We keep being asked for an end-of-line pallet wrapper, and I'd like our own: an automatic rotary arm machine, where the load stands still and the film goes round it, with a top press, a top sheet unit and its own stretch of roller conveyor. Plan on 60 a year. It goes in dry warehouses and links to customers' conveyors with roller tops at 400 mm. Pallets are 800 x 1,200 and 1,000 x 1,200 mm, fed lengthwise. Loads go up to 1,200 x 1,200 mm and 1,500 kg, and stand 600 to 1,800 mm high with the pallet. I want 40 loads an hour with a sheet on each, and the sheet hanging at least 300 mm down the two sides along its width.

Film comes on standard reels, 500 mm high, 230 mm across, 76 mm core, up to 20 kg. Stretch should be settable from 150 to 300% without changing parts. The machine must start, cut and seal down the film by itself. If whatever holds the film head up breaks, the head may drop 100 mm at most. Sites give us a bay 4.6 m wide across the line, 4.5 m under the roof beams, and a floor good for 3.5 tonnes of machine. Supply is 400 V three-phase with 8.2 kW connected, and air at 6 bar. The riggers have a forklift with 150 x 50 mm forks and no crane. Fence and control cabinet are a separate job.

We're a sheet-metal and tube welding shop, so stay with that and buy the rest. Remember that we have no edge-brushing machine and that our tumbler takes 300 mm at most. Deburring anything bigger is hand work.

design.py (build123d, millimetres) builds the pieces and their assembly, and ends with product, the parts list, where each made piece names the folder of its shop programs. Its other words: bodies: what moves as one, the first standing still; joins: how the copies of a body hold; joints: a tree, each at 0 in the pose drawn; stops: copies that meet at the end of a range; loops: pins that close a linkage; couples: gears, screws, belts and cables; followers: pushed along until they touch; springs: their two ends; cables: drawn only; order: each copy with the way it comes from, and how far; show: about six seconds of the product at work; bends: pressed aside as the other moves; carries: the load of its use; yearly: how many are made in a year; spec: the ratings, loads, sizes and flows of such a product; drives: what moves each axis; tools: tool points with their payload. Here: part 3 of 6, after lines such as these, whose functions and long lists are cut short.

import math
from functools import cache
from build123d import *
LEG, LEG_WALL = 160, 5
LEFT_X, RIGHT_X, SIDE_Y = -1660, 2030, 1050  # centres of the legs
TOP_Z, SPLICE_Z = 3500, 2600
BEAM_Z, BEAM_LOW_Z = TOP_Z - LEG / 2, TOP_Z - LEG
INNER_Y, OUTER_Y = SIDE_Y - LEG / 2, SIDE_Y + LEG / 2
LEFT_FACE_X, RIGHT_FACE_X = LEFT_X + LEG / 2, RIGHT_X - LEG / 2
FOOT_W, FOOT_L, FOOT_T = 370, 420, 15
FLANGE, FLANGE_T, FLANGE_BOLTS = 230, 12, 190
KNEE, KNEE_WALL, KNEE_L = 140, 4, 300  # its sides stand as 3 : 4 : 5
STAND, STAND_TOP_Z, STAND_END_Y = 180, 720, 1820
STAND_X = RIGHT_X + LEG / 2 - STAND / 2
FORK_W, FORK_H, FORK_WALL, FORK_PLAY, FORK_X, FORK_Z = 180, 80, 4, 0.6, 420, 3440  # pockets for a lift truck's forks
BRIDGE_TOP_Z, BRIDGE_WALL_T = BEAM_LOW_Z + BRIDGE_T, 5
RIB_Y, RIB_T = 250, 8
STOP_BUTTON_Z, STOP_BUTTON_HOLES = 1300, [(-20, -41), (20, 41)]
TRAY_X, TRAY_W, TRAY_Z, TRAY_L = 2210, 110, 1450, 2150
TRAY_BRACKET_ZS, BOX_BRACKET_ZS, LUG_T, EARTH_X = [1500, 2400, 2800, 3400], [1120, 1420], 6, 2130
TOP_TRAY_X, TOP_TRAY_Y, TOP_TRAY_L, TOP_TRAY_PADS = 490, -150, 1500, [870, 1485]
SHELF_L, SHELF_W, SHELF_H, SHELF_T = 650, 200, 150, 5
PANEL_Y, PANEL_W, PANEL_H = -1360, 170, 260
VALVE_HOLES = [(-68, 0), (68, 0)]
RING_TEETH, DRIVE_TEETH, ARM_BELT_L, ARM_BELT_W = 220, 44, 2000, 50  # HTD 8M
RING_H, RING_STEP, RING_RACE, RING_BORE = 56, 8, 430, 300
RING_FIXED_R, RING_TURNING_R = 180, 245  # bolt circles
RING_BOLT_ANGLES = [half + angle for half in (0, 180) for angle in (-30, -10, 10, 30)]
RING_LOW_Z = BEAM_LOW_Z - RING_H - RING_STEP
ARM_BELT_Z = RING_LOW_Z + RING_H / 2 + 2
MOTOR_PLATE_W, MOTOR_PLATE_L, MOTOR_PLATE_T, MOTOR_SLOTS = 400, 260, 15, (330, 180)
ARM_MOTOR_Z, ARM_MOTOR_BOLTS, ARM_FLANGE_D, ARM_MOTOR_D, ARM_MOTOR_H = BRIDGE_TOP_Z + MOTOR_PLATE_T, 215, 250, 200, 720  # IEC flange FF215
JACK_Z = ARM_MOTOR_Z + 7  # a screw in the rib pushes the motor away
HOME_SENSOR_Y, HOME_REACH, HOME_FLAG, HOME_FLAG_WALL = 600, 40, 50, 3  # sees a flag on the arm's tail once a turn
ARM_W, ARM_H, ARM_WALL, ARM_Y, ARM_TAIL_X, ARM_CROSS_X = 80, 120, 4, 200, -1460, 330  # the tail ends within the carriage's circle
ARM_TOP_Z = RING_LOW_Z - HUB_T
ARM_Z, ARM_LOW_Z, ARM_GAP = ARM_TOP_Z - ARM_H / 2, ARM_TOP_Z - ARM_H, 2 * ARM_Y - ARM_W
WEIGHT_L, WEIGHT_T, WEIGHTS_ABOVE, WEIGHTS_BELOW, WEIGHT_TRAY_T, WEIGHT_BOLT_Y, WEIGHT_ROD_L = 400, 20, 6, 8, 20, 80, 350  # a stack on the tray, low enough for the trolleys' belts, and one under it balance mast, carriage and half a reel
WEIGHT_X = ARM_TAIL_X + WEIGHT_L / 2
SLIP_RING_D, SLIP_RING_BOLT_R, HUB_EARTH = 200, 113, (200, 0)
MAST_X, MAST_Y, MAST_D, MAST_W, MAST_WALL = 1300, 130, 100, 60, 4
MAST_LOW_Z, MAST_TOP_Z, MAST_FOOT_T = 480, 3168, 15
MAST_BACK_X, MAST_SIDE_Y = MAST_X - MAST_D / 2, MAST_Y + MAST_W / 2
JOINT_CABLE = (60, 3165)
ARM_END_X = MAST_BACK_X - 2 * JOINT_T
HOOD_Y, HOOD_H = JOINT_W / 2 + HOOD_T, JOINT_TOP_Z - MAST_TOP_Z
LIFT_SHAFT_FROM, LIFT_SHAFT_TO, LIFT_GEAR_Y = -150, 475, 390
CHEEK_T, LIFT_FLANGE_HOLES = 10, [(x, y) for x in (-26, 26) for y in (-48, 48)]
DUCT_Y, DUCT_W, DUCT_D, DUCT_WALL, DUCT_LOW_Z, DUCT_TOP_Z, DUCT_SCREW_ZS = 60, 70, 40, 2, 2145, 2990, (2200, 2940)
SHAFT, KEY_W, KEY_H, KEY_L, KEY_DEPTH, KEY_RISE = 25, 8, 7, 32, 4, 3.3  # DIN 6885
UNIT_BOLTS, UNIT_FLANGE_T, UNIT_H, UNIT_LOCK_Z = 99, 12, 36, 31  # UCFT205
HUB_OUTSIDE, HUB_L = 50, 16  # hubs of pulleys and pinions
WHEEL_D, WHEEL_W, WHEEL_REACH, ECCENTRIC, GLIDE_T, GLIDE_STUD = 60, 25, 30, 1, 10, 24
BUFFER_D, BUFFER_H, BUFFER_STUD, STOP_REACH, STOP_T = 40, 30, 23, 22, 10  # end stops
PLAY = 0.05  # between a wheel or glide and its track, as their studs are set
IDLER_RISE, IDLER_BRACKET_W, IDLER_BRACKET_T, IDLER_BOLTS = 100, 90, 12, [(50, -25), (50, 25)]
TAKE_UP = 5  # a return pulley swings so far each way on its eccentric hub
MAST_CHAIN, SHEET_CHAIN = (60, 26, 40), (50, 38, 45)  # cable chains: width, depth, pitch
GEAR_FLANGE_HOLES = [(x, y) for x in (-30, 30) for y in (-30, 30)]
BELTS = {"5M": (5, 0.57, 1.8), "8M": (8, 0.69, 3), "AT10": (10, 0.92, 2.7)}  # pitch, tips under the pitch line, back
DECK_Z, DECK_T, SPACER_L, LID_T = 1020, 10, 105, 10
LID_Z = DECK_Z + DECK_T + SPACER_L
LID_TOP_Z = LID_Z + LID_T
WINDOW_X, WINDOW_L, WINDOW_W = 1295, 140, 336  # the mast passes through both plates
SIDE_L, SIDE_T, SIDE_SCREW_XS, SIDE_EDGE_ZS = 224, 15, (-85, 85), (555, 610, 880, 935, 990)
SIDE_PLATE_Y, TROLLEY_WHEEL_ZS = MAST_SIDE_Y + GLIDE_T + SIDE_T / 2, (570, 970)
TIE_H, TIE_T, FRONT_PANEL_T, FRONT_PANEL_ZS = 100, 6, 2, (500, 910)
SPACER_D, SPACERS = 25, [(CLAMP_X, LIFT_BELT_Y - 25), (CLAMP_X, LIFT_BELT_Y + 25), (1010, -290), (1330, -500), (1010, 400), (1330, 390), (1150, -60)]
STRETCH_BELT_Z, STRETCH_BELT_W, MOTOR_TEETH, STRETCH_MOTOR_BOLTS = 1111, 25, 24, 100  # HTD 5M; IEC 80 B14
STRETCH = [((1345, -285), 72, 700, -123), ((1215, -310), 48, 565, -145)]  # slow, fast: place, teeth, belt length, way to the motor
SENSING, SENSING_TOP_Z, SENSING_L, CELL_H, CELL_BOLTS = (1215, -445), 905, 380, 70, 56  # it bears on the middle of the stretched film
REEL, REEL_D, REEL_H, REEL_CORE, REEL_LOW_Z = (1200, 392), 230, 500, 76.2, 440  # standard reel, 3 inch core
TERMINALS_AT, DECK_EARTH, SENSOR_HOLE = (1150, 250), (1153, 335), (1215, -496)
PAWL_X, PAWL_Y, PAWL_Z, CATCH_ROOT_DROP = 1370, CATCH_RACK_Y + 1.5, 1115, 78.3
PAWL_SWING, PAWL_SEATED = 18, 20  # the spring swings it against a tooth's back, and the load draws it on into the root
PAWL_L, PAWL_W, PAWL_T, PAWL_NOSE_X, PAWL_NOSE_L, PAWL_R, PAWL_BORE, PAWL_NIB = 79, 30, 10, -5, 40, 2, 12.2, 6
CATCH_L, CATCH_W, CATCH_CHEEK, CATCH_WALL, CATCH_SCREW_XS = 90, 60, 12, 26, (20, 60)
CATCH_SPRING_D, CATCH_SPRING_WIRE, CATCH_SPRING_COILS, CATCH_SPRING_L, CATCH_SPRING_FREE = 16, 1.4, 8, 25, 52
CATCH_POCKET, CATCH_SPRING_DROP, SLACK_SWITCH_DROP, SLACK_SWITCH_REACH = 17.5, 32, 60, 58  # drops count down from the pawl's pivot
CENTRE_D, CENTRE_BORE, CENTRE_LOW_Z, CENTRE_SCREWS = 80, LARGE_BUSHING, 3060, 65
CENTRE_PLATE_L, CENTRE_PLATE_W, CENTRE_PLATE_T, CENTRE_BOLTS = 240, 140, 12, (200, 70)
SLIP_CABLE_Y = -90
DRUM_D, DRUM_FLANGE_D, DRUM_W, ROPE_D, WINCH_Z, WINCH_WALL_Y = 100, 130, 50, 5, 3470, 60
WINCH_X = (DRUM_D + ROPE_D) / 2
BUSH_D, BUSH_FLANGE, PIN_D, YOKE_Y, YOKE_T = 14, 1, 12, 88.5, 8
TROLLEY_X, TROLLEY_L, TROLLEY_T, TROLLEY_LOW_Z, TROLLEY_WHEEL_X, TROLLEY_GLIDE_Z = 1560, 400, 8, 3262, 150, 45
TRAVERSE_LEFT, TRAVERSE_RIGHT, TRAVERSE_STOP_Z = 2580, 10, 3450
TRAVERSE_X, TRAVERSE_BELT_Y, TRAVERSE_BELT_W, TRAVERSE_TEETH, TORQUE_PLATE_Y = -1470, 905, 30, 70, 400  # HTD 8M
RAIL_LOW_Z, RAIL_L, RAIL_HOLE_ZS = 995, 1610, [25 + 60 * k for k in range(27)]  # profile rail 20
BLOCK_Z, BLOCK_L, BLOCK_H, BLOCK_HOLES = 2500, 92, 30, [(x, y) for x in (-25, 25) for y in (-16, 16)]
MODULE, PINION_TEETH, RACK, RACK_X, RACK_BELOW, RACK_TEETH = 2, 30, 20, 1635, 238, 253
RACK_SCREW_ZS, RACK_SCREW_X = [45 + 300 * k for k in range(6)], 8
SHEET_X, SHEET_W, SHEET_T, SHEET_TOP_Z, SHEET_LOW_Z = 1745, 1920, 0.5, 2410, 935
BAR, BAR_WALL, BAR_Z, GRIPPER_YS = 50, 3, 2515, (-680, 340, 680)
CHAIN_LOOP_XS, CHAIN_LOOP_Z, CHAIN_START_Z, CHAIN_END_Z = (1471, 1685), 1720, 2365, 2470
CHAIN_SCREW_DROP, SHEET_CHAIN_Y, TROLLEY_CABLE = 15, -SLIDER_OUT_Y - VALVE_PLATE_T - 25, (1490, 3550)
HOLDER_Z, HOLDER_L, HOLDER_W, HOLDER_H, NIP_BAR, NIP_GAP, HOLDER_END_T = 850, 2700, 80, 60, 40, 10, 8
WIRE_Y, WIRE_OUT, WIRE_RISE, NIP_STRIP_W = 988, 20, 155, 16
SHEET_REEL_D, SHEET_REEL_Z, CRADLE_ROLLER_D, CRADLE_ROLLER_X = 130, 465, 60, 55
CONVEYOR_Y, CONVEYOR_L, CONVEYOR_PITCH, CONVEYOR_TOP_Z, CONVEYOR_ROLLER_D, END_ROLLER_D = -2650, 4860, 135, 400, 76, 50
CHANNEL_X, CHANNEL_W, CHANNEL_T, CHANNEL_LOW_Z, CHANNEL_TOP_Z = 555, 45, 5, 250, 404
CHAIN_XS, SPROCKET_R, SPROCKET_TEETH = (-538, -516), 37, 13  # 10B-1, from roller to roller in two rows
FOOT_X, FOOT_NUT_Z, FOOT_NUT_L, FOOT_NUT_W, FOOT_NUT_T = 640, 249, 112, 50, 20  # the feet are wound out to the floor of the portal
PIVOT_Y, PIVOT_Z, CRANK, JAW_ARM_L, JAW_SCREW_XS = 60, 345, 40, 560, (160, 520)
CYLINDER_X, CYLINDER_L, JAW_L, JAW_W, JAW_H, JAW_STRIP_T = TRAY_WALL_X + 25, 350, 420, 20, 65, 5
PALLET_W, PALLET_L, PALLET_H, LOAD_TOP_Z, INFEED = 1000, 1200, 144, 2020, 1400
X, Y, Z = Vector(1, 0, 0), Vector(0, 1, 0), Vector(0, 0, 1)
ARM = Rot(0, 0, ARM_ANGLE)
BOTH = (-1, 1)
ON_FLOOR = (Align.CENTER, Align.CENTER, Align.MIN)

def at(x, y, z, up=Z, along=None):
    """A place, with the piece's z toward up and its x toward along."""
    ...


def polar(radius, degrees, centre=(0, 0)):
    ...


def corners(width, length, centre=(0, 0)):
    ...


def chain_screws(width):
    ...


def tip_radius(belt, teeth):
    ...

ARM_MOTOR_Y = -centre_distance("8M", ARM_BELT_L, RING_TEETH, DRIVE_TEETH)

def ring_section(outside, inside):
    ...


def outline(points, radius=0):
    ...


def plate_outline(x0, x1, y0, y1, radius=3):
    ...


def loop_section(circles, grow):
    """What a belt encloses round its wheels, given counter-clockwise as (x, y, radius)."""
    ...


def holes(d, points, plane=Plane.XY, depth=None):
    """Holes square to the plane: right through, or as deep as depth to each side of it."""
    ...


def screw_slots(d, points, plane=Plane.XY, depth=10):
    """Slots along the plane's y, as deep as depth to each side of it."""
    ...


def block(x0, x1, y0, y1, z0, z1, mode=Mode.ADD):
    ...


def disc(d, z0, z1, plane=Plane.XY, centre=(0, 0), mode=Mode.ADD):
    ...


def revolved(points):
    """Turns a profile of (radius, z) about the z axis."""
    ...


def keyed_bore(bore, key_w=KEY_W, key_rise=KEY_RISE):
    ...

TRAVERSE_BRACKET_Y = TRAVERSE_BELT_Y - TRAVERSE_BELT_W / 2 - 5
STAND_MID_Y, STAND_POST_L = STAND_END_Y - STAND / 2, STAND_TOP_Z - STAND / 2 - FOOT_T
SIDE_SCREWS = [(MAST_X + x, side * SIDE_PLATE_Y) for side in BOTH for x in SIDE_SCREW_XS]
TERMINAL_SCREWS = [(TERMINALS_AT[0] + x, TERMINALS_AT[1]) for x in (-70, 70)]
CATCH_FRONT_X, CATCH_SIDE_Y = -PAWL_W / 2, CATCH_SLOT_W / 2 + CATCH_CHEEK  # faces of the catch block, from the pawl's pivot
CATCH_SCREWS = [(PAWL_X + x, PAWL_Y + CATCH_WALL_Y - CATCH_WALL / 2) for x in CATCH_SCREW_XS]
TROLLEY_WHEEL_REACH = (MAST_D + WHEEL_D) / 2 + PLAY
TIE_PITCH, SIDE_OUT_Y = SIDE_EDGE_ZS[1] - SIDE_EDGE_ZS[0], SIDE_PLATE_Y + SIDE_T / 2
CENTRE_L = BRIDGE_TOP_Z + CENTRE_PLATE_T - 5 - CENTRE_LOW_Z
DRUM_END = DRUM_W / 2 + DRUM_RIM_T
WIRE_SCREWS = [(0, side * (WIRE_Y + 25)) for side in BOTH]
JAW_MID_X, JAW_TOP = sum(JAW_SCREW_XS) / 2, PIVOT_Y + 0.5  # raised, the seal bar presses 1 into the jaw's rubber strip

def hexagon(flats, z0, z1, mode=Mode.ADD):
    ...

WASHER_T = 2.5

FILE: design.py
def make_wheel_stud(wall):
    """The wheel's seat lies off the thread: turning the hexagon sets the wheel on its track."""
    with BuildPart() as stud:
        disc(12, -wall - 16, 0, centre=(ECCENTRIC, 0))
        hexagon(22, 0, WHEEL_REACH - WHEEL_W / 2 - 0.5)
        disc(20, 0, WHEEL_REACH + WHEEL_W / 2)
        disc(26, WHEEL_REACH + WHEEL_W / 2 + 0.5, WHEEL_REACH + WHEEL_W / 2 + 2)
        disc(20, WHEEL_REACH, WHEEL_REACH + WHEEL_W / 2 + 1)
    return stud.part


def make_wheel():
    with BuildPart() as wheel:
        extrude(Pos(0, 0, WHEEL_REACH) * ring_section(WHEEL_D, 20.1), amount=WHEEL_W / 2, both=True)
        chamfer(wheel.edges().filter_by(GeomType.CIRCLE).group_by(SortBy.RADIUS)[-1], 2)
    return wheel.part


def make_glide():
    """Screwed in or out by the socket in its stud."""
    with BuildPart() as glide:
        revolved([(0, -GLIDE_STUD), (4, -GLIDE_STUD), (4, 1.5), (22, 1.5), (22, GLIDE_T - 2), (20, GLIDE_T - PLAY), (0, GLIDE_T - PLAY)])
        hexagon(4, -GLIDE_STUD, 4 - GLIDE_STUD, Mode.SUBTRACT)
    return glide.part


def make_buffer():
    with BuildPart() as buffer:
        disc(BUFFER_D, 0, BUFFER_H)
        fillet(buffer.edges().group_by(Axis.Z)[-1], 2)
        disc(8, -BUFFER_STUD, 0)
    return buffer.part


def make_rail():
    """Profile rail 20 along x, standing on z = 0."""
    half = [(10, 0), (10, 6), (7, 9), (7, 12), (10, 15), (10, 17.5)]
    with BuildPart() as rail:
        extrude(Plane.YZ * outline(half + [(-y, z) for y, z in reversed(half)]), amount=RAIL_L, dir=X)
        with Locations(*[(x, 0, 17.5) for x in RAIL_HOLE_ZS]):
            CounterBoreHole(3, 4.75, 8.5)
    return rail.part


def make_rail_block():
    half = [(10.05, 0), (10.05, 6), (7.05, 9.02), (7.05, 11.98), (10.05, 14.98), (10.05, 17.55)]
    with BuildPart() as carriage:
        block(-BLOCK_L / 2, BLOCK_L / 2, -22, 22, 4.6, BLOCK_H)
        extrude(Plane.YZ * outline(half + [(-y, z) for y, z in reversed(half)]), amount=BLOCK_L, both=True, mode=Mode.SUBTRACT)
        holes(5, BLOCK_HOLES, Plane.XY.offset(BLOCK_H), 10)
    return carriage.part


def make_rack():
    """Along z with its back on x = 0; a gap lies at every whole pitch."""
    pitch, line, lean = math.pi * MODULE, RACK - MODULE, math.tan(math.radians(20))
    tooth = [(line - 1.25 * MODULE, pitch / 4 - 1.25 * MODULE * lean), (RACK, pitch / 4 + MODULE * lean)]
    teeth = [(x, k * pitch + z) for k in range(RACK_TEETH) for x, z in tooth + [(x, pitch - z) for x, z in reversed(tooth)]]
    with BuildPart() as rack:
        extrude(Plane.XZ * outline([(0, teeth[0][1])] + teeth + [(0, teeth[-1][1])]), amount=RACK / 2, both=True)
        holes(6.6, [(RACK_SCREW_X, z) for z in RACK_SCREW_ZS], Plane.XZ)  # wide for M5, so that the mesh can be set
    return rack.part


# Belts, pulleys and the slewing ring; the belts' teeth are left out


def toothed_section(belt, teeth):
    r, pitch = tip_radius(belt, teeth), BELTS[belt][0]
    with BuildSketch() as section:
        Circle(r)
        with PolarLocations(r, teeth):
            Rectangle(0.8 * pitch, 0.55 * pitch, mode=Mode.SUBTRACT)
    return section.sketch


def pulley_blank(belt, teeth, width):
    with BuildPart() as pulley:
        extrude(toothed_section(belt, teeth), amount=width / 2 + 1, both=True)
        for way in BOTH:
            disc(2 * tip_radius(belt, teeth) + 7, way * (width / 2 + 1), way * (width / 2 + 2.5))
    return pulley.part


def make_pulley(belt, teeth, width, windows=False):
    """Bored and keyed for a 25 shaft, with the belt's middle on z = 0 and the hub below."""
    face = width / 2 + 2.5
    with BuildPart() as pulley:
        add(pulley_blank(belt, teeth, width))
        disc(HUB_OUTSIDE, -face - HUB_L, -face)
        keyed_bore(SHAFT)
        disc(8, 0, HUB_OUTSIDE / 2, Plane.YZ, (0, -face - HUB_L / 2), Mode.SUBTRACT)
        if windows:  # a hexagon key reaches the bearing's screws through them
            holes(34, [polar(UNIT_BOLTS / 2, 90 * k) for k in range(4)])
    return pulley.part


def make_motor_pulley():
    face = STRETCH_BELT_W / 2 + 2.5
    with BuildPart() as pulley:
        add(pulley_blank("5M", MOTOR_TEETH, STRETCH_BELT_W))
        disc(40, -face - 12, -face)
        keyed_bore(19, 6, 2.8)
        disc(6, 0, 20, Plane.YZ, (0, -face - 6), Mode.SUBTRACT)
    return pulley.part


def make_drive_pulley():
    face = ARM_BELT_W / 2 + 2.5
    with BuildPart() as pulley:
        add(pulley_blank("8M", DRIVE_TEETH, ARM_BELT_W))
        disc(62, -face - 20, -face)
        keyed_bore(35, 10, 3.3)
        disc(8, 0, 31, Plane.YZ, (0, -face - 10), Mode.SUBTRACT)
    return pulley.part


def make_idler_pulley(belt, teeth, width):
    with BuildPart() as pulley:
        add(pulley_blank(belt, teeth, width))
        holes(30.1, [(0, 0)])
        for way in BOTH:
            disc(38.2, way * (width / 2 - 1), way * (width / 2 + 3), mode=Mode.SUBTRACT)
    return pulley.part


def make_idler_hub(width):
    """A spanner swings it about its bolt to tighten the belt."""
    with BuildPart() as hub:
        disc(30, -width / 2, width / 2)
        disc(38, width / 2 - 0.9, width / 2 + 5)
        disc(38, -width / 2 - 2.5, 0.9 - width / 2)
        hexagon(24, -width / 2 - 10, -width / 2 - 2.5)
        disc(12, width / 2 - 25, width / 2 + 5, centre=(TAKE_UP, 0), mode=Mode.SUBTRACT)
    return hub.part


def make_belt(belt, first, second, span, width):
    """Round a pulley at the origin and one at x = span."""
    wheels = [(0, 0, tip_radius(belt, first)), (span, 0, tip_radius(belt, second))]
    with BuildPart() as loop:
        extrude(loop_section(wheels, BELTS[belt][2]), amount=width / 2, both=True)
        extrude(loop_section(wheels, 0), amount=width / 2, both=True, mode=Mode.SUBTRACT)
    return loop.part


def race_profile(play):
    """The parting between the two rings, which steps round the row of balls."""
    r, middle = RING_RACE / 2 + play, (RING_H + RING_STEP) / 2
    return [(r, 0), (r, middle - 11 - play), (r + 11, middle - play), (r + 11, middle + play + 0.1), (r, middle + 11 + play), (r, RING_H + RING_STEP)]


def make_ring_fixed():
    with BuildPart() as ring:
        revolved([(RING_BORE / 2, RING_STEP), (RING_RACE / 2, RING_STEP), *race_profile(0)[1:], (RING_BORE / 2, RING_H + RING_STEP)])
        holes(16, [polar(RING_FIXED_R, 15 + 30 * k) for k in range(12)], Plane.XY.offset(RING_H + RING_STEP), 35)
    return ring.part


def make_ring_turning():
    with BuildPart() as ring:
        extrude(toothed_section("8M", RING_TEETH), amount=RING_H)
        revolve(Plane.XZ * outline([(0, 0), *race_profile(0.05), (0, RING_H + RING_STEP)]), Axis.Z, mode=Mode.SUBTRACT)
        holes(16, [polar(RING_TURNING_R, angle) for angle in RING_BOLT_ANGLES], depth=35)
    return ring.part


SLIP_SET_Z = -88


def make_slip_ring_stator():
    with BuildPart() as stator:
        revolved([(CENTRE_D / 2 + 0.1, -100), (55, -100), (55, 64.1), (SLIP_RING_D / 2, 64.1), (SLIP_RING_D / 2, 70), (CENTRE_D / 2 + 0.1, 70)])
        holes(8, [(0, SLIP_SET_Z)], Plane.YZ)
    return stator.part


def make_slip_ring_rotor():
    with BuildPart() as rotor:
        disc(SLIP_RING_D, -76, 64)
        disc(SLIP_RING_D + 50, -6, 0)
        holes(110.1, [(0, 0)])
        holes(9, [polar(SLIP_RING_BOLT_R, 45 + 90 * k) for k in range(4)])
    return rotor.part


# Motors: each has its mounting face on z = 0 and its body on the side of +z


def finned_motor(plane, d, start, end):
    """A three-phase motor along the plane's z, from its front shield to the fan cowl, with the terminal box toward the plane's x."""
    cowl = end - 0.45 * d
    with BuildSketch(plane.offset(start + 0.12 * d)) as fins:
        Circle(0.44 * d)
        with PolarLocations(0.45 * d, 24):
            Rectangle(0.1 * d, 0.025 * d)
    extrude(fins.sketch, amount=cowl - start - 0.12 * d)
    disc(0.95 * d, start, start + 0.12 * d, plane)
    revolve(plane.location * (Plane.XZ * outline([(0, cowl), (d / 2, cowl), (d / 2, end - 0.08 * d), (0.42 * d, end), (0.36 * d, end), (0.36 * d, end - 3), (0, end - 3)])), Axis(plane.origin, plane.z_dir))
    with Locations(plane):
        with Locations((0.58 * d, 0, start + 0.45 * d)):
            Box(0.4 * d, 0.6 * d, 0.6 * d)
        with Locations((0.77 * d, 0, start + 0.45 * d)):
            Box(0.04 * d, 0.64 * d, 0.64 * d)


def keyed_stub(d, z0, z1, key_w, key_rise, key_z0, key_z1):
    disc(d, z0, z1)
    block(0, d / 2 + key_rise, -key_w / 2, key_w / 2, key_z0, key_z1)


def make_arm_motor():
    gearbox_h = 290
    with BuildPart() as motor:
        revolved([(0, -4), (90, -4), (90, 0), (ARM_FLANGE_D / 2, 0), (ARM_FLANGE_D / 2, 14), (80, 14), (80, 60), (95, 90), (95, gearbox_h), (0, gearbox_h)])
        finned_motor(Plane.XY, ARM_MOTOR_D, gearbox_h + 60, ARM_MOTOR_H)
        disc(160, gearbox_h, gearbox_h + 60)
        holes(13.5, [polar(ARM_MOTOR_BOLTS / 2, 45 + 90 * k) for k in range(4)], depth=15)
        disc(35.1, -4, 80, mode=Mode.SUBTRACT)
    return motor.part


def make_arm_motor_shaft():
    end = ARM_BELT_Z - ARM_BELT_W / 2 - 2.5 - ARM_MOTOR_Z
    with BuildPart() as shaft:
        keyed_stub(35, end, 79.9, 10, 3, end + 5, -10)
    return shaft.part


def make_stretch_motor():
    with BuildPart() as motor:
        disc(80, -3, 0)
        disc(120, 0, 30)
        finned_motor(Plane.XY, 156, 30, 237)
        holes(6, [polar(STRETCH_MOTOR_BOLTS / 2, 45 + 90 * k) for k in range(4)], depth=14)
        disc(19.1, -3, 150, mode=Mode.SUBTRACT)
    return motor.part


def make_stretch_motor_shaft():
    with BuildPart() as shaft:
        keyed_stub(19, -40, 149.9, 6, 2.5, -35, -5)
    return shaft.part


GEAR_AXIS_Z, LIFT_GEAR_AXIS_Z = 90, LIFT_GEAR_Y - HOOD_Y
GEAR_LOCK_Z, LIFT_GEAR_LOCK_Z = GEAR_AXIS_Z + 52, LIFT_GEAR_AXIS_Z + 75


def make_gearmotor():
    """Right-angle gearmotor of frame 71: the output lies on the z axis, the motor along +x."""
    with BuildPart() as unit:
        extrude(plate_outline(-40, 40, -40, 40, 8), amount=14)
        disc(58, 14, GEAR_AXIS_Z)
        extrude(Pos(0, 0, GEAR_AXIS_Z) * plate_outline(-55, 55, -58, 58, 20), amount=45, both=True)
        along = Plane((0, 0, GEAR_AXIS_Z), Z, X)
        disc(86, 50, 85, along)
        finned_motor(along, 140, 85, 330)
        holes(8, GEAR_FLANGE_HOLES, depth=14)
        holes(40.1, [(0, 0)])
    return unit.part


def make_gearmotor_sleeve(axis_z=GEAR_AXIS_Z, lock_z=GEAR_LOCK_Z):
    """The hollow output shaft, with a set screw in its outer end."""
    with BuildPart() as sleeve:
        disc(40, axis_z - 50, lock_z + 7)
        keyed_bore(SHAFT)
        disc(6, 0, 20, Plane.XZ, (0, lock_z), Mode.SUBTRACT)
    return sleeve.part


def make_winch_output():
    reach = WINCH_WALL_Y + CHEEK_T + DRUM_END + HUB_L
    with BuildPart() as output:
        disc(40, 10, GEAR_AXIS_Z + 50)
        keyed_stub(SHAFT, -reach, 10, KEY_W, KEY_H - KEY_DEPTH, 2 - reach, 62 - reach)
    return output.part


def make_lift_gearmotor():
    """Bevel gearmotor of frame 80, with its motor along +x and 40 toward -y."""
    with BuildPart() as unit:
        extrude(plate_outline(-40, 40, -62, 62, 10), amount=12)
        disc(76, 12, LIFT_GEAR_AXIS_Z)
        extrude(Pos(0, 0, LIFT_GEAR_AXIS_Z) * plate_outline(-95, 105, -115, 78, 45), amount=58, both=True)
        for way in BOTH:
            extrude(Pos(0, 0, LIFT_GEAR_AXIS_Z + way * 44) * plate_outline(-105, 60, -120, 80, 12), amount=7, both=True)  # mounting ribs
        disc(110, LIFT_GEAR_AXIS_Z + 58, LIFT_GEAR_AXIS_Z + 68)
        along = Plane((0, -40, LIFT_GEAR_AXIS_Z), Z, X)
        disc(150, 100, 130, along)
        finned_motor(along, 175, 130, 470)
        holes(9, LIFT_FLANGE_HOLES, depth=12)
        holes(40.1, [(0, 0)])
    return unit.part


# Air


def make_cylinder_barrel():
    """Round cylinder 40 x 80 along x, from its rear eye at the origin."""
    with BuildPart() as barrel:
        disc(36, -24.5, 24.5)
        for d, x0, x1 in ((45, 10, 45), (42, 45, 170), (45, 170, 205), (36, 205, 220)):
            disc(d, x0, x1, Plane.YZ)
        disc(40, 70, 175, Plane.YZ, mode=Mode.SUBTRACT)
        disc(16.1, 175, 220, Plane.YZ, mode=Mode.SUBTRACT)
        holes(PIN_D + 0.06, [(0, 0)], depth=30)
    return barrel.part


def make_cylinder_rod():
    """Drawn right out. Its eye is screwed along the rod and locked, to set how hard the jaws close."""
    with BuildPart() as rod:
        disc(39.9, 70 + 2 * CRANK, 175, Plane.YZ)
        disc(16, 175, CYLINDER_L - 45, Plane.YZ)
        disc(22, CYLINDER_L - 45, CYLINDER_L - 36, Plane.YZ)
        disc(15, CYLINDER_L - 36, CYLINDER_L - 10, Plane.YZ)
        disc(32, -8, 8, centre=(CYLINDER_L, 0))
        holes(PIN_D + 0.06, [(CYLINDER_L, 0)])
    return rod.part


GRIPPER_H, FINGER_L, GRIPPER_STROKE = 60, 50, 15


def gripper_jaw(way, top):
    """Beside the sheet, with a lead-in at its tip."""
    face, back, tip = way * SHEET_T / 2, way * (SHEET_T / 2 + 10), -GRIPPER_H - FINGER_L
    extrude(Plane.XZ * outline([(face, top), (face, tip + 12), (back - 2 * way, tip), (back, tip), (back, top)]), amount=25, both=True)


def make_gripper():
    """Hangs from z = 0, with its fixed jaw behind the sheet."""
    with BuildPart() as gripper:
        block(-30, 20, -25, 25, -GRIPPER_H, 0)
        gripper_jaw(1, -GRIPPER_H)
        block(-SHEET_T / 2 - 10 - GRIPPER_STROKE, -SHEET_T / 2, -10.05, 10.05, -GRIPPER_H, 20 - GRIPPER_H, Mode.SUBTRACT)
        block(-SHEET_T / 2 - 10 - GRIPPER_STROKE, -SHEET_T / 2, -16.05, 16.05, 9.95 - GRIPPER_H, 20.05 - GRIPPER_H, Mode.SUBTRACT)
        holes(6, [(0, way * 14) for way in BOTH], depth=16)
    return gripper.part


def make_gripper_finger():
    x0, x1 = -SHEET_T / 2 - 10, -SHEET_T / 2
    with BuildPart() as finger:
        gripper_jaw(-1, -GRIPPER_H - 0.5)
        block(x0, x1, -10, 10, -GRIPPER_H - 1, 20 - GRIPPER_H)
        block(x0, x1, -16, 16, 10 - GRIPPER_H, 20 - GRIPPER_H)
    return finger.part


def make_valve_island():
    with BuildPart() as island:
        block(-75, 75, -35, 35, 0, 8)
        block(-60, 60, -40, 40, 0, 30)
        with Locations((-15, 0, 30)):
            with GridLocations(18, 0, 5, 1):
                Box(15, 76, 28, align=ON_FLOOR)  # valves
        with Locations(*[(46, y, 30) for y in (-24, 0, 24)]):
            Cylinder(7, 30, align=ON_FLOOR)  # M12 plugs
        holes(5.5, VALVE_HOLES)
    return island.part


def make_seal_bar():
    """Heated pad with the cutting wire along its face; drawn like the clamp's jaw, with x toward the film."""
    with BuildPart() as bar:
        block(-10, JAW_TOP - 4, -JAW_W / 2, JAW_W / 2, -JAW_L / 2, JAW_L / 2)
        block(JAW_TOP - 4, JAW_TOP, -JAW_W / 2, 2, 20 - JAW_L / 2, JAW_L / 2 - 20)
        block(JAW_TOP - 4, JAW_TOP, 6, 7, -JAW_L / 2, JAW_L / 2)
        holes(5.5, [(0, x - JAW_MID_X) for x in JAW_SCREW_XS], Plane.XZ)
    return bar.part


def make_cutting_wire():
    """The sheet bends over the cold wire as the trolleys draw it out, and a pulse of current parts it."""
    with BuildPart() as wire:
        for side in BOTH:
            block(-WIRE_OUT - 6, 10, side * (WIRE_Y - 8), side * (WIRE_Y + 35), 0, 6)
            block(-WIRE_OUT - 6, 6 - WIRE_OUT, side * (WIRE_Y - 8), side * (WIRE_Y + 8), 6, WIRE_RISE + 6)
        disc(1.5, -WIRE_Y, WIRE_Y, Plane.XZ, (-WIRE_OUT, WIRE_RISE))
        screw_slots(5.5, WIRE_SCREWS)  # each insulator slides along the nip bar, to set the wire's tension
    return wire.part


def make_nip_strip():
    """Presses the film lightly on the nip bar, so that its cut edge can't slide back."""
    with BuildPart() as strip:
        block(-NIP_GAP - 0.3, 0, -SHEET_W / 2, SHEET_W / 2, -NIP_STRIP_W / 2, NIP_STRIP_W / 2)
    return strip.part


# Electrics


def make_sensor(front, back):
    """M18 x 1 barrel that looks along -z, with its lock nut on z = 0."""
    with BuildPart() as sensor:
        disc(18, -front, back)
        hexagon(24, 0, 4)
    return sensor.part


def make_cable_bushing(hole):
    """Lines a cut hole; its flange stands on z = 0. The ribs that grip the hole are left out"""
    with BuildPart() as bushing:
        revolved([(hole / 2 - 1.5, -8), (hole / 2 - 0.5, -8), (hole / 2, -7), (hole / 2, 0), (hole / 2 + 3, 0), (hole / 2 + 2, 2), (hole / 2 - 0.5, 2), (hole / 2 - 1.5, 1)])
    return bushing.part


EARTH_TAG_L, EARTH_SLEEVE = 26.5, 6.7


def make_ring_terminal():
    """Lies on z = 0 round its screw; the wire leaves along +x."""
    with BuildPart() as terminal:
        disc(12, 0, 1)
        block(0, 14, -2.8, 2.8, 0, 1)
        disc(EARTH_SLEEVE, 13, EARTH_TAG_L, Plane.YZ, (0, EARTH_SLEEVE / 2))
        holes(6.4, [(0, 0)])
    return terminal.part


def make_drop_sensor():
    """Photo-eye under a flat rod, which is screwed on at the origin; y is height."""
    with BuildPart() as sensor:
        block(-10, 10, -270, 12, 0, 4)
        block(-16, 16, -310, -260, 0, 20)
        holes(6.6, [(0, 0)])
    return sensor.part


def make_conveyor_eye():
    """Photo-eye or reflector on its angle, screwed on at the origin and standing out toward +x."""
    with BuildPart() as eye:
        block(-12, 80, -15, 15, 0, 3)
        block(77, 80, -15, 15, 0, 100)
        block(57, 77, -18, 18, 50, 105)
        holes(5.5, [(0, 0)])
    return eye.part


def make_load_cell():
    with BuildPart() as cell:
        revolved([(0, 0), (0, -CELL_H), (17, -CELL_H), (17, 20 - CELL_H), (22, 20 - CELL_H), (22, -14), (36, -14), (36, 0)])
        disc(12, -CELL_H - 20, -CELL_H)
        holes(8, [polar(CELL_BOLTS / 2, angle) for angle in (0, 180)], depth=14)
    return cell.part


def make_terminal_block():
    with BuildPart() as terminals:
        block(-80, 80, -17.5, 17.5, 0, 2)
        with Locations((0, 0, 2)):
            with GridLocations(6.2, 0, 18, 1):
                Box(5.8, 50, 38, align=ON_FLOOR)
        block(-55, 55, -18, 12, 2, 66)  # the plug
        holes(5.5, [(x - TERMINALS_AT[0], 0) for x, _ in TERMINAL_SCREWS])
    return terminals.part

def make_junction_box():
    reach = (BOX_BRACKET_ZS[1] - BOX_BRACKET_ZS[0]) / 2
    with BuildPart() as box:
        extrude(plate_outline(-60, 60, 15 - reach, reach - 15, 8), amount=70)
        extrude(Pos(0, 0, 70) * plate_outline(-62, 62, 13 - reach, reach - 13, 8), amount=12)
        block(-15, 15, -reach - 12, reach + 12, 0, 3)
        for x in (-38, 38):
            disc(26, reach - 15, reach + 10, Plane.XZ, (x, 35))  # plugs to the cabinet
        holes(6.6, [(0, way * reach) for way in BOTH], depth=5)
    return box.part


def make_stop_button():
    with BuildPart() as station:
        extrude(plate_outline(-34, 34, -34, 34, 6), amount=53)
        block(-28, 28, -48, 48, 0, 3)
        revolved([(0, 53), (15, 53), (15, 73), (20, 73), (20, 86), (14, 92), (0, 92)])
        holes(4.5, STOP_BUTTON_HOLES, depth=4)
    return station.part


def make_wire_tray(length, pads):
    """Mesh tray along x, with a fixing plate at each pad; the wires are drawn square"""
    side = TRAY_W / 2
    with BuildPart() as tray:
        for y, z in [(-18, 0), (18, 0)] + [(way * (side - 2), z) for way in BOTH for z in (0, 25, 50)]:
            block(0, length, y - 2, y + 2, z, z + 4)
        hoop = outline([(-side, 54), (-side, 0), (side, 0), (side, 54), (side - 4, 54), (side - 4, 4), (4 - side, 4), (4 - side, 54)])
        for x in range(0, length, 100):
            extrude(Plane.YZ.offset(x) * hoop, amount=4, dir=X)
        for x in pads:
            block(x - 15, x + 15, -20, 20, 0, 4)
        holes(6.6, [(x, 0) for x in pads], depth=5)
    return tray.part


def make_cable_chain(fixed_l, span, moving_l, width, depth, pitch):
    """Hangs from its end bracket at the origin, turns toward +x and rises again; its links are drawn as one hollow band, without the second bracket"""
    r = span / 2

    def band(thickness):
        with BuildSketch() as section:
            with BuildLine():
                Line((0, 0), (0, -fixed_l))
                CenterArc((r, -fixed_l), r, 180, 180)
                Line((span, -fixed_l), (span, moving_l - fixed_l))
            trace(line_width=thickness)
        return section.sketch

    with BuildPart() as chain:
        extrude(band(depth), amount=width / 2, both=True)
        extrude(band(depth - 5), amount=width / 2 - 4, both=True, mode=Mode.SUBTRACT)
        with Locations(*[(x, pitch * (k + 0.5) - fixed_l) for x, length in ((0, fixed_l), (span, moving_l)) for k in range(int(length / pitch) - 1)]):
            Box(depth + 2, pitch / 2, width - 8, mode=Mode.SUBTRACT)
        for z in chain_screws(width):
            block(-depth / 2, 12 - depth / 2, -2 * CHAIN_SCREW_DROP, 0, z - 6, z + 6)
        holes(5, [(-CHAIN_SCREW_DROP, z) for z in chain_screws(width)], Plane.YZ.offset(-depth / 2), 12)
    return chain.part


MAST_CHAIN_XS, MAST_CHAIN_LOOP_Z = (MAST_BACK_X + MAST_CHAIN[1] / 2, WINDOW_X + (WINDOW_L - MAST_CHAIN[1]) / 2), 900


def make_mast_chain():
    return make_cable_chain(DUCT_LOW_Z - MAST_CHAIN_LOOP_Z, MAST_CHAIN_XS[1] - MAST_CHAIN_XS[0], LID_TOP_Z - MAST_CHAIN_LOOP_Z, *MAST_CHAIN)


def make_sheet_chain():
    return make_cable_chain(CHAIN_START_Z - CHAIN_LOOP_Z, CHAIN_LOOP_XS[1] - CHAIN_LOOP_XS[0], CHAIN_END_Z - CHAIN_LOOP_Z, *SHEET_CHAIN)


# Conveyor rollers along z, with the drive on the side of -z


def sprocket_section():
    with BuildSketch() as section:
        Circle(SPROCKET_R)
        with PolarLocations(SPROCKET_R - 3, SPROCKET_TEETH):
            Circle(5.5, mode=Mode.SUBTRACT)
    return section.sketch


def make_roller_axle(half):
    with BuildPart() as axle:
        disc(20, -half, half)
        for way in BOTH:
            disc(10, way * (half - 25), way * half, mode=Mode.SUBTRACT)
    return axle.part


def make_roller_shell(d, start, end):
    with BuildPart() as shell:
        revolved([(10.05, start), (d / 2 - 3, start), (d / 2, start + 3), (d / 2, end - 3), (d / 2 - 3, end), (10.05, end), (10.05, end - 25), (d / 2 - 3, end - 25), (d / 2 - 3, start + 25), (10.05, start + 25)])
    return shell.part


def make_conveyor_roller():
    with BuildPart() as roller:
        add(make_roller_shell(CONVEYOR_ROLLER_D, CHAIN_XS[1] + 14, CHANNEL_X - 6))
        for x in CHAIN_XS:
            extrude(Pos(0, 0, x) * sprocket_section(), amount=4.5, both=True)
        disc(44, CHAIN_XS[0] - 10, CHAIN_XS[1] + 16)
        holes(20.1, [(0, 0)])
    return roller.part


def make_sprocket():
    with BuildPart() as sprocket:
        extrude(sprocket_section(), amount=4.5, both=True)
        disc(HUB_OUTSIDE, 0, 26)
        keyed_bore(SHAFT)
        disc(8, 0, HUB_OUTSIDE / 2, Plane.YZ, (0, 18), Mode.SUBTRACT)
    return sprocket.part


def make_conveyor_chain():
    """A loop from one roller to the next; drawn as a band with side plates"""
    wheels = [(x, 0, SPROCKET_R) for x in (0, CONVEYOR_PITCH)]
    with BuildPart() as chain:
        extrude(loop_section(wheels, 3), amount=8, both=True)
        extrude(loop_section(wheels, -10), amount=8, both=True, mode=Mode.SUBTRACT)
        extrude(loop_section(wheels, 0), amount=5, both=True, mode=Mode.SUBTRACT)
    return chain.part


def make_levelling_foot():
    with BuildPart() as foot:
        revolved([(0, 0), (55, 0), (55, 5), (20, 20), (8, 24), (8, 330), (0, 330)])
        hexagon(24, 22, 36)
    return foot.part


# What the machine works on


def make_film_reel():
    with BuildPart() as reel:
        extrude(ring_section(REEL_D, REEL_CORE), amount=REEL_H)
    return reel.part


def make_sheet_reel():
    """As wide as the sheet, between the cradle's stops; the film from it up to the holder is left out"""
    with BuildPart() as reel:
        extrude(ring_section(SHEET_REEL_D, REEL_CORE), amount=SHEET_W / 2, both=True)
    return reel.part


def make_top_sheet():
    """One sheet as cut off, as wide as passes between the guides; x runs along the bar and y is height."""
    top, half = SHEET_TOP_Z - SHEET_LOW_Z, SHEET_W / 2
    held = [(y + way * 30, top) for y in GRIPPER_YS for way in BOTH]
    with BuildPart() as sheet:
        with BuildSketch():
            with BuildLine():
                Polyline(held[-1], (half, top - 500), (half, 0), (-half, 0), (-half, top - 80), held[0])
                for k in range(len(held) - 1):
                    SagittaArc(held[k], held[k + 1], (held[k][0] - held[k + 1][0]) / 16) if k % 2 else Line(held[k], held[k + 1])
            make_face()
        extrude(amount=SHEET_T / 2, both=True)
    return sheet.part


def make_pallet():
    with BuildPart() as pallet:
        block(-PALLET_W / 2, PALLET_W / 2, -PALLET_L / 2, PALLET_L / 2, PALLET_H - 44, PALLET_H)
        with GridLocations((PALLET_W - 120) / 2, 0, 3, 1):
            Box(120, PALLET_L, 22, align=ON_FLOOR)
        with GridLocations((PALLET_W - 120) / 2, (PALLET_L - 145) / 2, 3, 3):
            Box(120, 145, PALLET_H, align=ON_FLOOR)
    return pallet.part


def make_load():
    with BuildPart() as load:
        Box(PALLET_W, PALLET_L, LOAD_TOP_Z - CONVEYOR_TOP_Z - PALLET_H, align=ON_FLOOR)
        offset(amount=-10, openings=load.faces().sort_by(Axis.Z)[0])
    return load.part


# Places, bodies, joins and the order of assembly. Screws that have no lock nut go in with thread-locking compound.

places, bodies, joins, joints, couples, loops, stops, drives = {}, {"frame": []}, [], [], [], [], [], []


class Group:
    """Copies that are put together in order, in coordinates of their own, and the body that most of them belong to."""

    def __init__(self, name, body="frame", frame=Location()):
        self.name, self.body, self.frame, self.steps = name, body, frame, []

    def point(self, x, y, z):
        return [round(v, 4) for v in (self.frame * Pos(x, y, z)).position]

    def direction(self, way):
        return [round(v, 8) for v in (self.frame * Pos(way)).position - self.frame.position]

    def copy(self, name, spot, body=None):
        places.setdefault(name, []).append(self.frame * spot)
        bodies.setdefault(body or self.body, []).append(f"{name}-{len(places[name])}")
        return bodies[body or self.body][-1]

    def step(self, copies, way, travel):
        """way: where they come from, or a list of moves from their place outward, or how they are formed in place."""
        how = {"in_place": way} if isinstance(way, str) else {"path": [self.direction(move) for move in way]} if isinstance(way, list) else {"from": self.direction(way), "travel": travel}
        self.steps.append({"put": copies, **how})

    def put(self, name, spot, way=None, travel=100, body=None, **joined):
        """One copy, which comes along its own z unless a way is given; joined: weld=[copies], press=[copies] and so on."""
        copy = self.copy(name, spot, body)
        self.step([copy], way or Plane(spot).z_dir, travel)
        joins.extend([copy, other, kind] for kind, others in joined.items() for other in others)
        return copy

    def unit(self, parts, spot, way=None, travel=100):
        """A bought unit that moves: its pieces, each with its body, go in together."""
        copies = [self.copy(name, spot, body) for name, body in parts.items()]
        self.step(copies, way or Plane(spot).z_dir, travel)
        return copies

    def screws(self, name, spot, points=((0, 0),), body=None, singly=False, through=0, aside=None):
        """Screws at points of the plane of spot, driven toward its -z. through: how far they first pass through a tube or window; aside: where they come from, if not along their axis."""
        copies, up = [self.copy(name, spot * Pos(x, y), body) for x, y in points], Plane(spot).z_dir
        travel = int(name.partition("x")[2] or 20) + through + 5
        for some in [[copy] for copy in copies] if singly else [copies]:
            self.step(some, [up * (travel + 10), aside] if aside else up, travel)
        return copies

    def fit(self, group, way, travel=100):
        self.steps.append({"group": group.name, "steps": group.steps})
        self.step([f"@{group.name}"], way, travel)

    def joint(self, name, kind, on, point, axis, **words):
        """A joint that moves the body of the same name."""
        joints.append({"name": name, "type": kind, "on": on, "moves": name, "at": self.point(*point), "axis": self.direction(axis), **words})

    def keyed_hub(self, name, spot, key, set_z, way=None, body=None):
        """A pulley, pinion or sprocket that slides over its key and is locked by a set screw on it."""
        hub = self.put(name, spot, way, key, body)
        self.screws("Set screw M8x10", spot * at(SHAFT / 2 + KEY_H - KEY_DEPTH + 10, 0, set_z, X), body=body)
        return hub

    def bearing_unit(self, spot, fixed, turning, way=None, travel=60):
        return self.unit({"Bearing housing": fixed, "Bearing insert": turning}, spot, way, travel)

    def bearing_bolts(self, spot, wall=0):
        """Into tapped steel, or from behind through a thin or soft wall."""
        points = [(way * UNIT_BOLTS / 2, 0) for way in BOTH]
        if wall:
            self.screws(f"Bolt M10x{25 + wall}", spot * at(0, 0, -wall, -Z), points)
        self.screws("Lock nut M10" if wall else "Cap screw M10x25", spot * Pos(0, 0, UNIT_FLANGE_T), points, through=0 if wall else 70)

    def on_washers(self, name, spot, points, singly=False):
        self.screws("Washer M12", spot, points, singly=singly)
        self.screws(name, spot * Pos(0, 0, WASHER_T), points, singly=singly)

    def weld_nut(self, d, spot, wall, out):
        """Inside a hollow piece, while that is still open toward out."""
        self.put(f"Weld nut M{d}", spot, [Plane(spot).z_dir * 5, out], weld=[wall])

    def pin(self, length, spot, wall, body=None):
        """A shoulder screw in a tapped wall, locked from behind."""
        self.put(f"Shoulder screw 12x{length}", spot, travel=length + 25, body=body)
        self.screws("Thin nut M10", spot * at(0, 0, -wall, -Z), body=body)

    def stop_lug(self, name, spot, base):
        self.put(name, spot, Plane(spot).x_dir, weld=[base])

    def buffer(self, spot):
        return self.put("Buffer", spot, travel=BUFFER_STUD + 2)

    def earth(self, spot):
        """A screw of its own, on a spot that is kept free of paint."""
        self.put("Ring terminal", spot, travel=20)
        self.screws("Cap screw M6x10", spot * Pos(0, 0, 1))

    def lock(self, spot, z, body):
        """The set screw of a bearing insert or a hollow shaft."""
        self.screws("Set screw M6x6", spot * at(0, -SHAFT / 2 - 6, z, -Y), body=body)

    def track_wheel(self, kind, spot, wall):
        name = f"{kind.lower()} {len(places.get(kind, [])) + 1}"
        self.unit({f"{kind} stud": self.body, kind: name}, spot, travel=wall + 20)
        self.screws("Lock nut M12", spot * at(ECCENTRIC, 0, -wall, -Z))
        self.joint(name, "hinge", self.body, spot.position, Plane(spot).z_dir)

    def glide(self, spot, wall):
        self.put("Glide", spot, travel=GLIDE_STUD + 2)
        self.screws("Nut M8", spot * at(0, 0, -wall, -Z))

    def levelling_foot(self, x, y, plate_z):
        self.put("Levelling foot", at(x, y, 0), -Z)
        self.screws("Nut M16", at(x, y, plate_z + FOOT_NUT_T))


def brace(corner, out, width, length):
    """The place of a 3 : 4 : 5 brace in the corner under a beam that runs out from a post."""
    across, along = Z * 0.6 - out * 0.8, Z * -0.8 - out * 0.6
    return at(*(Vector(corner) + out * 0.6 * length + across * width / 2), along, across)


def idler_pulley(name, body, frame, pulley, width, spot):
    """A return pulley on its bracket, whose foot stands at spot."""
    group = Group(name, body, frame)
    group.put("Idler bracket", spot)
    hub = spot * at(-width / 2 - 5, 0, IDLER_RISE, X)
    group.unit({f"{pulley} hub": body, pulley: name}, hub, -Plane(hub).z_dir)
    group.screws("Bolt M12x30", spot * at(IDLER_BRACKET_T, TAKE_UP, IDLER_RISE, X))
    group.joint(name, "hinge", body, hub.position, Plane(hub).z_dir)
    return group, f"{pulley}-{len(places[pulley])}"


def hub_middle(belt_width):
    return -belt_width / 2 - 2.5 - HUB_L / 2


SIDES = {-1: "front", 1: "rear"}
machine = Group("machine")

# Portal: two legs and the stand carry the welded top frame. The anchors that hold their feet to the floor are left out

for side in BOTH:
    leg = Group(f"{SIDES[side]} left leg")
    foot = leg.put("Foot plate", at(LEFT_X, side * SIDE_Y, 0))
    tube = leg.put("Left leg", at(LEFT_X, side * SIDE_Y, FOOT_T), weld=[foot])
    leg.put("Splice flange", at(LEFT_X, side * SIDE_Y, SPLICE_Z - FLANGE_T), weld=[tube])
    machine.fit(leg, Z)

stand = Group("stand")
stand_beam = stand.put("Stand beam", at(STAND_X, 0, STAND_TOP_Z - STAND / 2, Y, Z), Z)
for side in BOTH:
    post = stand.put("Stand post", at(STAND_X, side * STAND_MID_Y, FOOT_T, Z, Y * side), Y * side, weld=[stand_beam])
    stand.put("Foot plate", at(STAND_X, side * STAND_MID_Y, 0), -Z, weld=[post])
    tube = stand.put("Right leg", at(RIGHT_X, side * SIDE_Y, STAND_TOP_Z), weld=[stand_beam])
    stand.put("Splice flange", at(RIGHT_X, side * SIDE_Y, SPLICE_Z - FLANGE_T), weld=[tube])
stand.put("Valve panel", at(STAND_X, PANEL_Y, STAND_TOP_Z, -Y), Z, weld=[stand_beam])
for z in TRAY_BRACKET_ZS[:2] + BOX_BRACKET_ZS:
    stand.put("Tray bracket", at(TRAY_X, -OUTER_Y, z, -Y), weld=["Right leg-1"])
machine.fit(stand, Z)

top = Group("top frame")
bridge = top.put("Bridge plate", at(0, 0, BEAM_LOW_Z))
walls = [top.put("Bridge wall", at(0, 0, BRIDGE_TOP_Z, Z, X * way), weld=[bridge]) for way in BOTH]
for side in BOTH:
    top.put("Bridge rib", at(0, side * RIB_Y, BRIDGE_TOP_Z, -Y), Z, weld=[bridge, *walls])
long_beams = {side: top.put(f"{SIDES[side].title()} beam", at(0, side * SIDE_Y, BEAM_Z), Y * side, weld=[bridge]) for side in BOTH}
TRAVERSE_STOP_XS = (TROLLEY_X - TROLLEY_L / 2 - TRAVERSE_LEFT - BUFFER_H, TROLLEY_X + TROLLEY_L / 2 + TRAVERSE_RIGHT + BUFFER_H)
traverse_stops = {side: [at(x, side * (OUTER_Y + STOP_REACH), TRAVERSE_STOP_Z, X * -way, Y * side) for way, x in zip(BOTH, TRAVERSE_STOP_XS)] for side in BOTH}
for side in BOTH:
    for way, spot in zip(BOTH, traverse_stops[side]):
        top.weld_nut(10, at(TRAVERSE_X + way * UNIT_BOLTS / 2, side * (INNER_Y + LEG_WALL), BEAM_Z, Y * side), long_beams[side], Z * LEG)
        top.stop_lug("Beam stop lug", spot, long_beams[side])
for way in BOTH:
    top.put("Fork tube", at(way * FORK_X, 0, FORK_Z, Y), Y, 2 * OUTER_Y + 10, weld=long_beams.values())
    top.put("Beam lid", at(0, way * SIDE_Y, TOP_Z - LEG_WALL), weld=[long_beams[way]])
for x, name, inward in ((LEFT_X, "Left beam", X), (RIGHT_X, "Right beam", -X)):
    side_beam = top.put(name, at(x, 0, BEAM_Z, Y), Z)
    for side in BOTH:
        for reach, height in IDLER_BOLTS if x == RIGHT_X else []:
            top.weld_nut(10, at(RIGHT_FACE_X + LEG_WALL, side * (TRAVERSE_BRACKET_Y - reach), BEAM_Z + height, X), side_beam, Y * side * LEG)
        head = top.put("Leg head", at(x, side * SIDE_Y, SPLICE_Z + FLANGE_T), Y * side, weld=[side_beam, long_beams[side]])
        top.put("Leg cap", at(x, side * SIDE_Y, TOP_Z - LEG_WALL), weld=[head])
        top.put("Splice flange", at(x, side * SIDE_Y, SPLICE_Z), -Z, weld=[head])
        for out, beam in ((inward, long_beams[side]), (Y * -side, side_beam)):
            top.put("Knee brace", brace(Vector(x, side * SIDE_Y, BEAM_LOW_Z) + out * LEG / 2, out, KNEE, KNEE_L), out - Z, weld=[head, beam])
for z in TRAY_BRACKET_ZS[2:]:
    top.put("Tray bracket", at(TRAY_X, -OUTER_Y, z, -Y), weld=["Leg head-3"])
SHELF_Y = TOP_TRAY_Y - (SHELF_W - SHELF_T) / 2 + 40
top.put("Valve shelf", at(RIGHT_FACE_X, SHELF_Y, TOP_Z - SHELF_H), weld=["Right beam-1"])
top.put("Torque plate", at(TRAVERSE_X, TORQUE_PLATE_Y, BEAM_Z, -Y), Z, weld=["Left beam-1"])
machine.fit(top, Z)
for x in (LEFT_X, RIGHT_X):
    for side in BOTH:
        machine.screws("Bolt M12x40", at(x, side * SIDE_Y, SPLICE_Z + FLANGE_T), corners(FLANGE_BOLTS, FLANGE_BOLTS))
        machine.screws("Lock nut M12", at(x, side * SIDE_Y, SPLICE_Z - FLANGE_T, -Z), corners(FLANGE_BOLTS, FLANGE_BOLTS))

# Arm drive: gearmotor, toothed belt and slewing ring. The belt is endless: to change it, the arm is propped and unbolted.

machine.unit({"Ring fixed": "frame", "Ring turning": "arm"}, at(0, 0, RING_LOW_Z), -Z)
places["Ring turning"][0] = ARM * places["Ring turning"][0]
machine.screws("Bolt M16x40", at(0, 0, BRIDGE_TOP_Z), [polar(RING_FIXED_R, 15 + 30 * k) for k in range(12)])
machine.joint("arm", "hinge", "frame", (0, 0, RING_LOW_Z), Z)

arm_drive = Group("arm drive")
arm_drive.put("Motor plate", at(0, ARM_MOTOR_Y, BRIDGE_TOP_Z))
arm_motor = arm_drive.unit({"Arm motor": "frame", "Arm motor shaft": "arm motor"}, at(0, ARM_MOTOR_Y, ARM_MOTOR_Z, Z, -Y), travel=120)
arm_drive.on_washers("Cap screw M12x30", at(0, ARM_MOTOR_Y, ARM_MOTOR_Z + 14), [polar(ARM_MOTOR_BOLTS / 2, 45 + 90 * k) for k in range(4)], singly=True)
arm_drive.put("Drive pulley", at(0, ARM_MOTOR_Y, ARM_BELT_Z, -Z, -Y), body="arm motor")
arm_drive.screws("Set screw M8x10", at(0, ARM_MOTOR_Y - 30.5, ARM_BELT_Z + ARM_BELT_W / 2 + 12.5, -Y, X), body="arm motor")
machine.fit(arm_drive, Z, 250)
machine.put("Arm belt", at(0, 0, ARM_BELT_Z, Z, -Y), "wound")
machine.screws("Nut M8", at(0, RIB_T / 2 - RIB_Y, JACK_Z, Y))
machine.screws("Bolt M8x50", at(0, ARM_MOTOR_Y + ARM_FLANGE_D / 2 + 50, JACK_Z, Y))
machine.on_washers("Bolt M12x30", at(0, ARM_MOTOR_Y, ARM_MOTOR_Z), corners(*MOTOR_SLOTS))
machine.joint("arm motor", "hinge", "frame", (0, ARM_MOTOR_Y, ARM_MOTOR_Z), Z)
couples.append({"follows": "arm motor", "drive": "arm", "between": ["Drive pulley-1", "Ring turning-1"], "belt": "Arm belt-1"})
drives.append({"joint": "arm", "by": arm_motor, "rated": 760, "peak": 1400, "speed": 210, "brake": True})
machine.put("Home switch", at(0, HOME_SENSOR_Y, BRIDGE_TOP_Z))
machine.put("Small bushing", at(0, SLIP_CABLE_Y, BRIDGE_TOP_Z), press=[bridge])

centre = Group("centre tube")
centre.put("Centre tube", at(0, 0, CENTRE_LOW_Z))
centre.put("Centre plate", at(0, 0, BRIDGE_TOP_Z), weld=["Centre tube-1"])
centre.put("Winch wall", at(WINCH_X, WINCH_WALL_Y + CHEEK_T, WINCH_Z, -Y), Z, weld=["Centre plate-1"])
centre.put("Large bushing", at(0, 0, CENTRE_LOW_Z + CENTRE_L), press=["Centre tube-1"])
machine.fit(centre, Z, 450)
machine.screws("Cap screw M12x25", at(0, 0, BRIDGE_TOP_Z + CENTRE_PLATE_T), corners(*CENTRE_BOLTS))

# Arm, with its counterweights and the slip ring

arm = Group("arm", "arm", ARM)
hub = arm.put("Hub plate", at(0, 0, ARM_TOP_Z))
arm_beams = [arm.put("Arm beam", at(ARM_TAIL_X, side * ARM_Y, ARM_Z, X), -Z, weld=[hub]) for side in BOTH]
for x in (-ARM_CROSS_X, ARM_CROSS_X, ARM_END_X - ARM_CROSS_X):
    arm.put("Arm cross tube", at(x, 0, ARM_Z, Y), -Z, weld=arm_beams)
WEIGHT_Z = ARM_LOW_Z + 2 * ARM_WALL + WEIGHT_TRAY_T
arm.put("Weight tray", at(WEIGHT_X, 0, WEIGHT_Z - WEIGHT_TRAY_T), -Z, weld=arm_beams)
arm.put("Arm end plate", at(ARM_END_X, 0, MAST_TOP_Z, X), weld=arm_beams)
arm.put("Home flag", at(-math.sqrt(HOME_SENSOR_Y**2 - ARM_Y**2), ARM_Y, ARM_TOP_Z + HOME_FLAG / 2, X), Z, weld=arm_beams[1:])
arm.put("Large bushing", at(ARM_END_X, *JOINT_CABLE, -X), press=["Arm end plate-1"])
arm.earth(at(*HUB_EARTH, ARM_TOP_Z, -Z, -X))
arm.screws(f"Rod M16x{WEIGHT_ROD_L}", at(WEIGHT_X, 0, WEIGHT_Z + (WEIGHT_ROD_L - WEIGHT_TRAY_T - (WEIGHTS_BELOW - WEIGHTS_ABOVE) * WEIGHT_T) / 2), [(0, way * WEIGHT_BOLT_Y) for way in BOTH])
for spot, count in ((at(WEIGHT_X, 0, WEIGHT_Z), WEIGHTS_ABOVE), (at(WEIGHT_X, 0, WEIGHT_Z - WEIGHT_TRAY_T, -Z), WEIGHTS_BELOW)):
    for k in range(count):
        arm.put("Counterweight", spot * Pos(0, 0, k * WEIGHT_T), travel=200)
    arm.screws("Lock nut M16", spot * Pos(0, 0, count * WEIGHT_T), [(0, way * WEIGHT_BOLT_Y) for way in BOTH], through=5)
machine.fit(arm, -Z, 300)

on_arm = Group("on the arm", "arm", ARM)
on_arm.steps = machine.steps
on_arm.screws("Bolt M16x50", at(0, 0, ARM_TOP_Z, -Z), [polar(RING_TURNING_R, angle) for angle in RING_BOLT_ANGLES])
on_arm.unit({"Slip ring stator": "frame", "Slip ring rotor": "arm"}, at(0, 0, ARM_TOP_Z), -Z, 300)
on_arm.screws("Cap screw M8x20", at(0, 0, ARM_TOP_Z - 6, -Z), [polar(SLIP_RING_BOLT_R, 45 + 90 * k) for k in range(4)])
for way in BOTH:
    on_arm.screws("Set screw M8x16", at(way * (CENTRE_D / 2 + 16), 0, ARM_TOP_Z + SLIP_SET_Z, X * way), body="frame")

# Film carriage

carriage = Group("carriage", "carriage", ARM)
DECK_TOP = at(0, 0, DECK_Z + DECK_T)
carriage.put("Deck", at(0, 0, DECK_Z))
carriage.put("Small bushing", DECK_TOP * Pos(*SENSOR_HOLE), press=["Deck-1"])
catch = Group("fall catch", "carriage", ARM * Pos(PAWL_X, PAWL_Y, PAWL_Z))
catch.put("Catch block", at(0, 0, 0))
catch_spring = catch.put("Catch spring", at(PAWL_W / 2, 0, -CATCH_SPRING_DROP, X), -X)
catch.put("Catch pawl", at(0, 0, 0, -Y), -X, body="pawl")
catch.put(f"Shoulder screw 12x{CATCH_W}", at(0, CATCH_SIDE_Y - CATCH_W, 0, Y))
catch.screws("Lock nut M10", at(0, CATCH_SIDE_Y - CATCH_W, 0, -Y))
catch.put("Slack belt switch", at(CATCH_FRONT_X + CATCH_L, 0, -SLACK_SWITCH_DROP, X))
catch.joint("pawl", "hinge", "carriage", (0, 0, 0), Y, range=[0, PAWL_SWING])
stops += [{"joint": "pawl", "at": 0, "between": ["Catch pawl-1", "Catch block-1"]}, {"joint": "pawl", "at": PAWL_SWING, "between": ["Catch pawl-1", "Catch rack-1"]}]
springs = [{"copy": catch_spring, "from": ["carriage", catch.point(PAWL_W / 2 + CATCH_SPRING_L, 0, -CATCH_SPRING_DROP)], "to": ["pawl", catch.point(PAWL_W / 2, 0, -CATCH_SPRING_DROP)]}]
carriage.fit(catch, Z)
carriage.screws("Bolt M10x30", at(0, 0, DECK_Z, -Z), [(x, -y) for x, y in CATCH_SCREWS])
for side in BOTH:
    plate = Group(f"{SIDES[side]} side plate", "carriage", ARM)
    plate.put("Side plate", at(MAST_X, side * SIDE_PLATE_Y, DECK_Z, -Y))
    for z in TROLLEY_WHEEL_ZS:
        plate.glide(at(MAST_X, side * (SIDE_PLATE_Y - SIDE_T / 2), z, Y * -side), SIDE_T)
        for way in BOTH:
            plate.track_wheel("Mast wheel", at(MAST_X + way * TROLLEY_WHEEL_REACH, side * (SIDE_PLATE_Y - SIDE_T / 2), z, Y * -side, Z), SIDE_T)
    carriage.fit(plate, -Z)
carriage.screws("Cap screw M8x25", DECK_TOP, SIDE_SCREWS)
for way, z in ((1, SIDE_EDGE_ZS[3]), (-1, SIDE_EDGE_ZS[3]), (-1, SIDE_EDGE_ZS[0])):
    spot = at(MAST_X + way * SIDE_L / 2, 0, z + TIE_PITCH / 2, X * way, Y * way)
    carriage.put("Trolley tie", spot)
    carriage.screws("Button screw M6x16", spot * Pos(0, 0, TIE_T), corners(2 * SIDE_PLATE_Y, TIE_PITCH))
carriage.put("Front panel", at(MAST_X + SIDE_L / 2, 0, FRONT_PANEL_ZS[0], X))
carriage.screws("Button screw M6x12", at(MAST_X + SIDE_L / 2 + FRONT_PANEL_T, 0, 0, X), [(side * SIDE_PLATE_Y, z) for side in BOTH for z in SIDE_EDGE_ZS[0:3:2]])
for x, y in SPACERS:
    carriage.put("Deck spacer", at(x, y, DECK_Z + DECK_T))
carriage.screws("Cap screw M10x25", at(0, 0, DECK_Z, -Z), [(x, -y) for x, y in SPACERS])

motor_deck = Group("motor deck", "carriage", ARM)
motor_deck.put("Motor deck", at(0, 0, LID_Z))
motor_deck.put("Large bushing", at(*TERMINALS_AT, LID_TOP_Z), press=["Motor deck-1"])
top_bearings = {f"{speed} roller": at(*place, LID_TOP_Z, Z, Y) for speed, (place, *_) in zip(("slow", "fast"), STRETCH)}
for name, spot in top_bearings.items():
    motor_deck.bearing_unit(spot, "carriage", name)
    motor_deck.bearing_bolts(spot, LID_T)
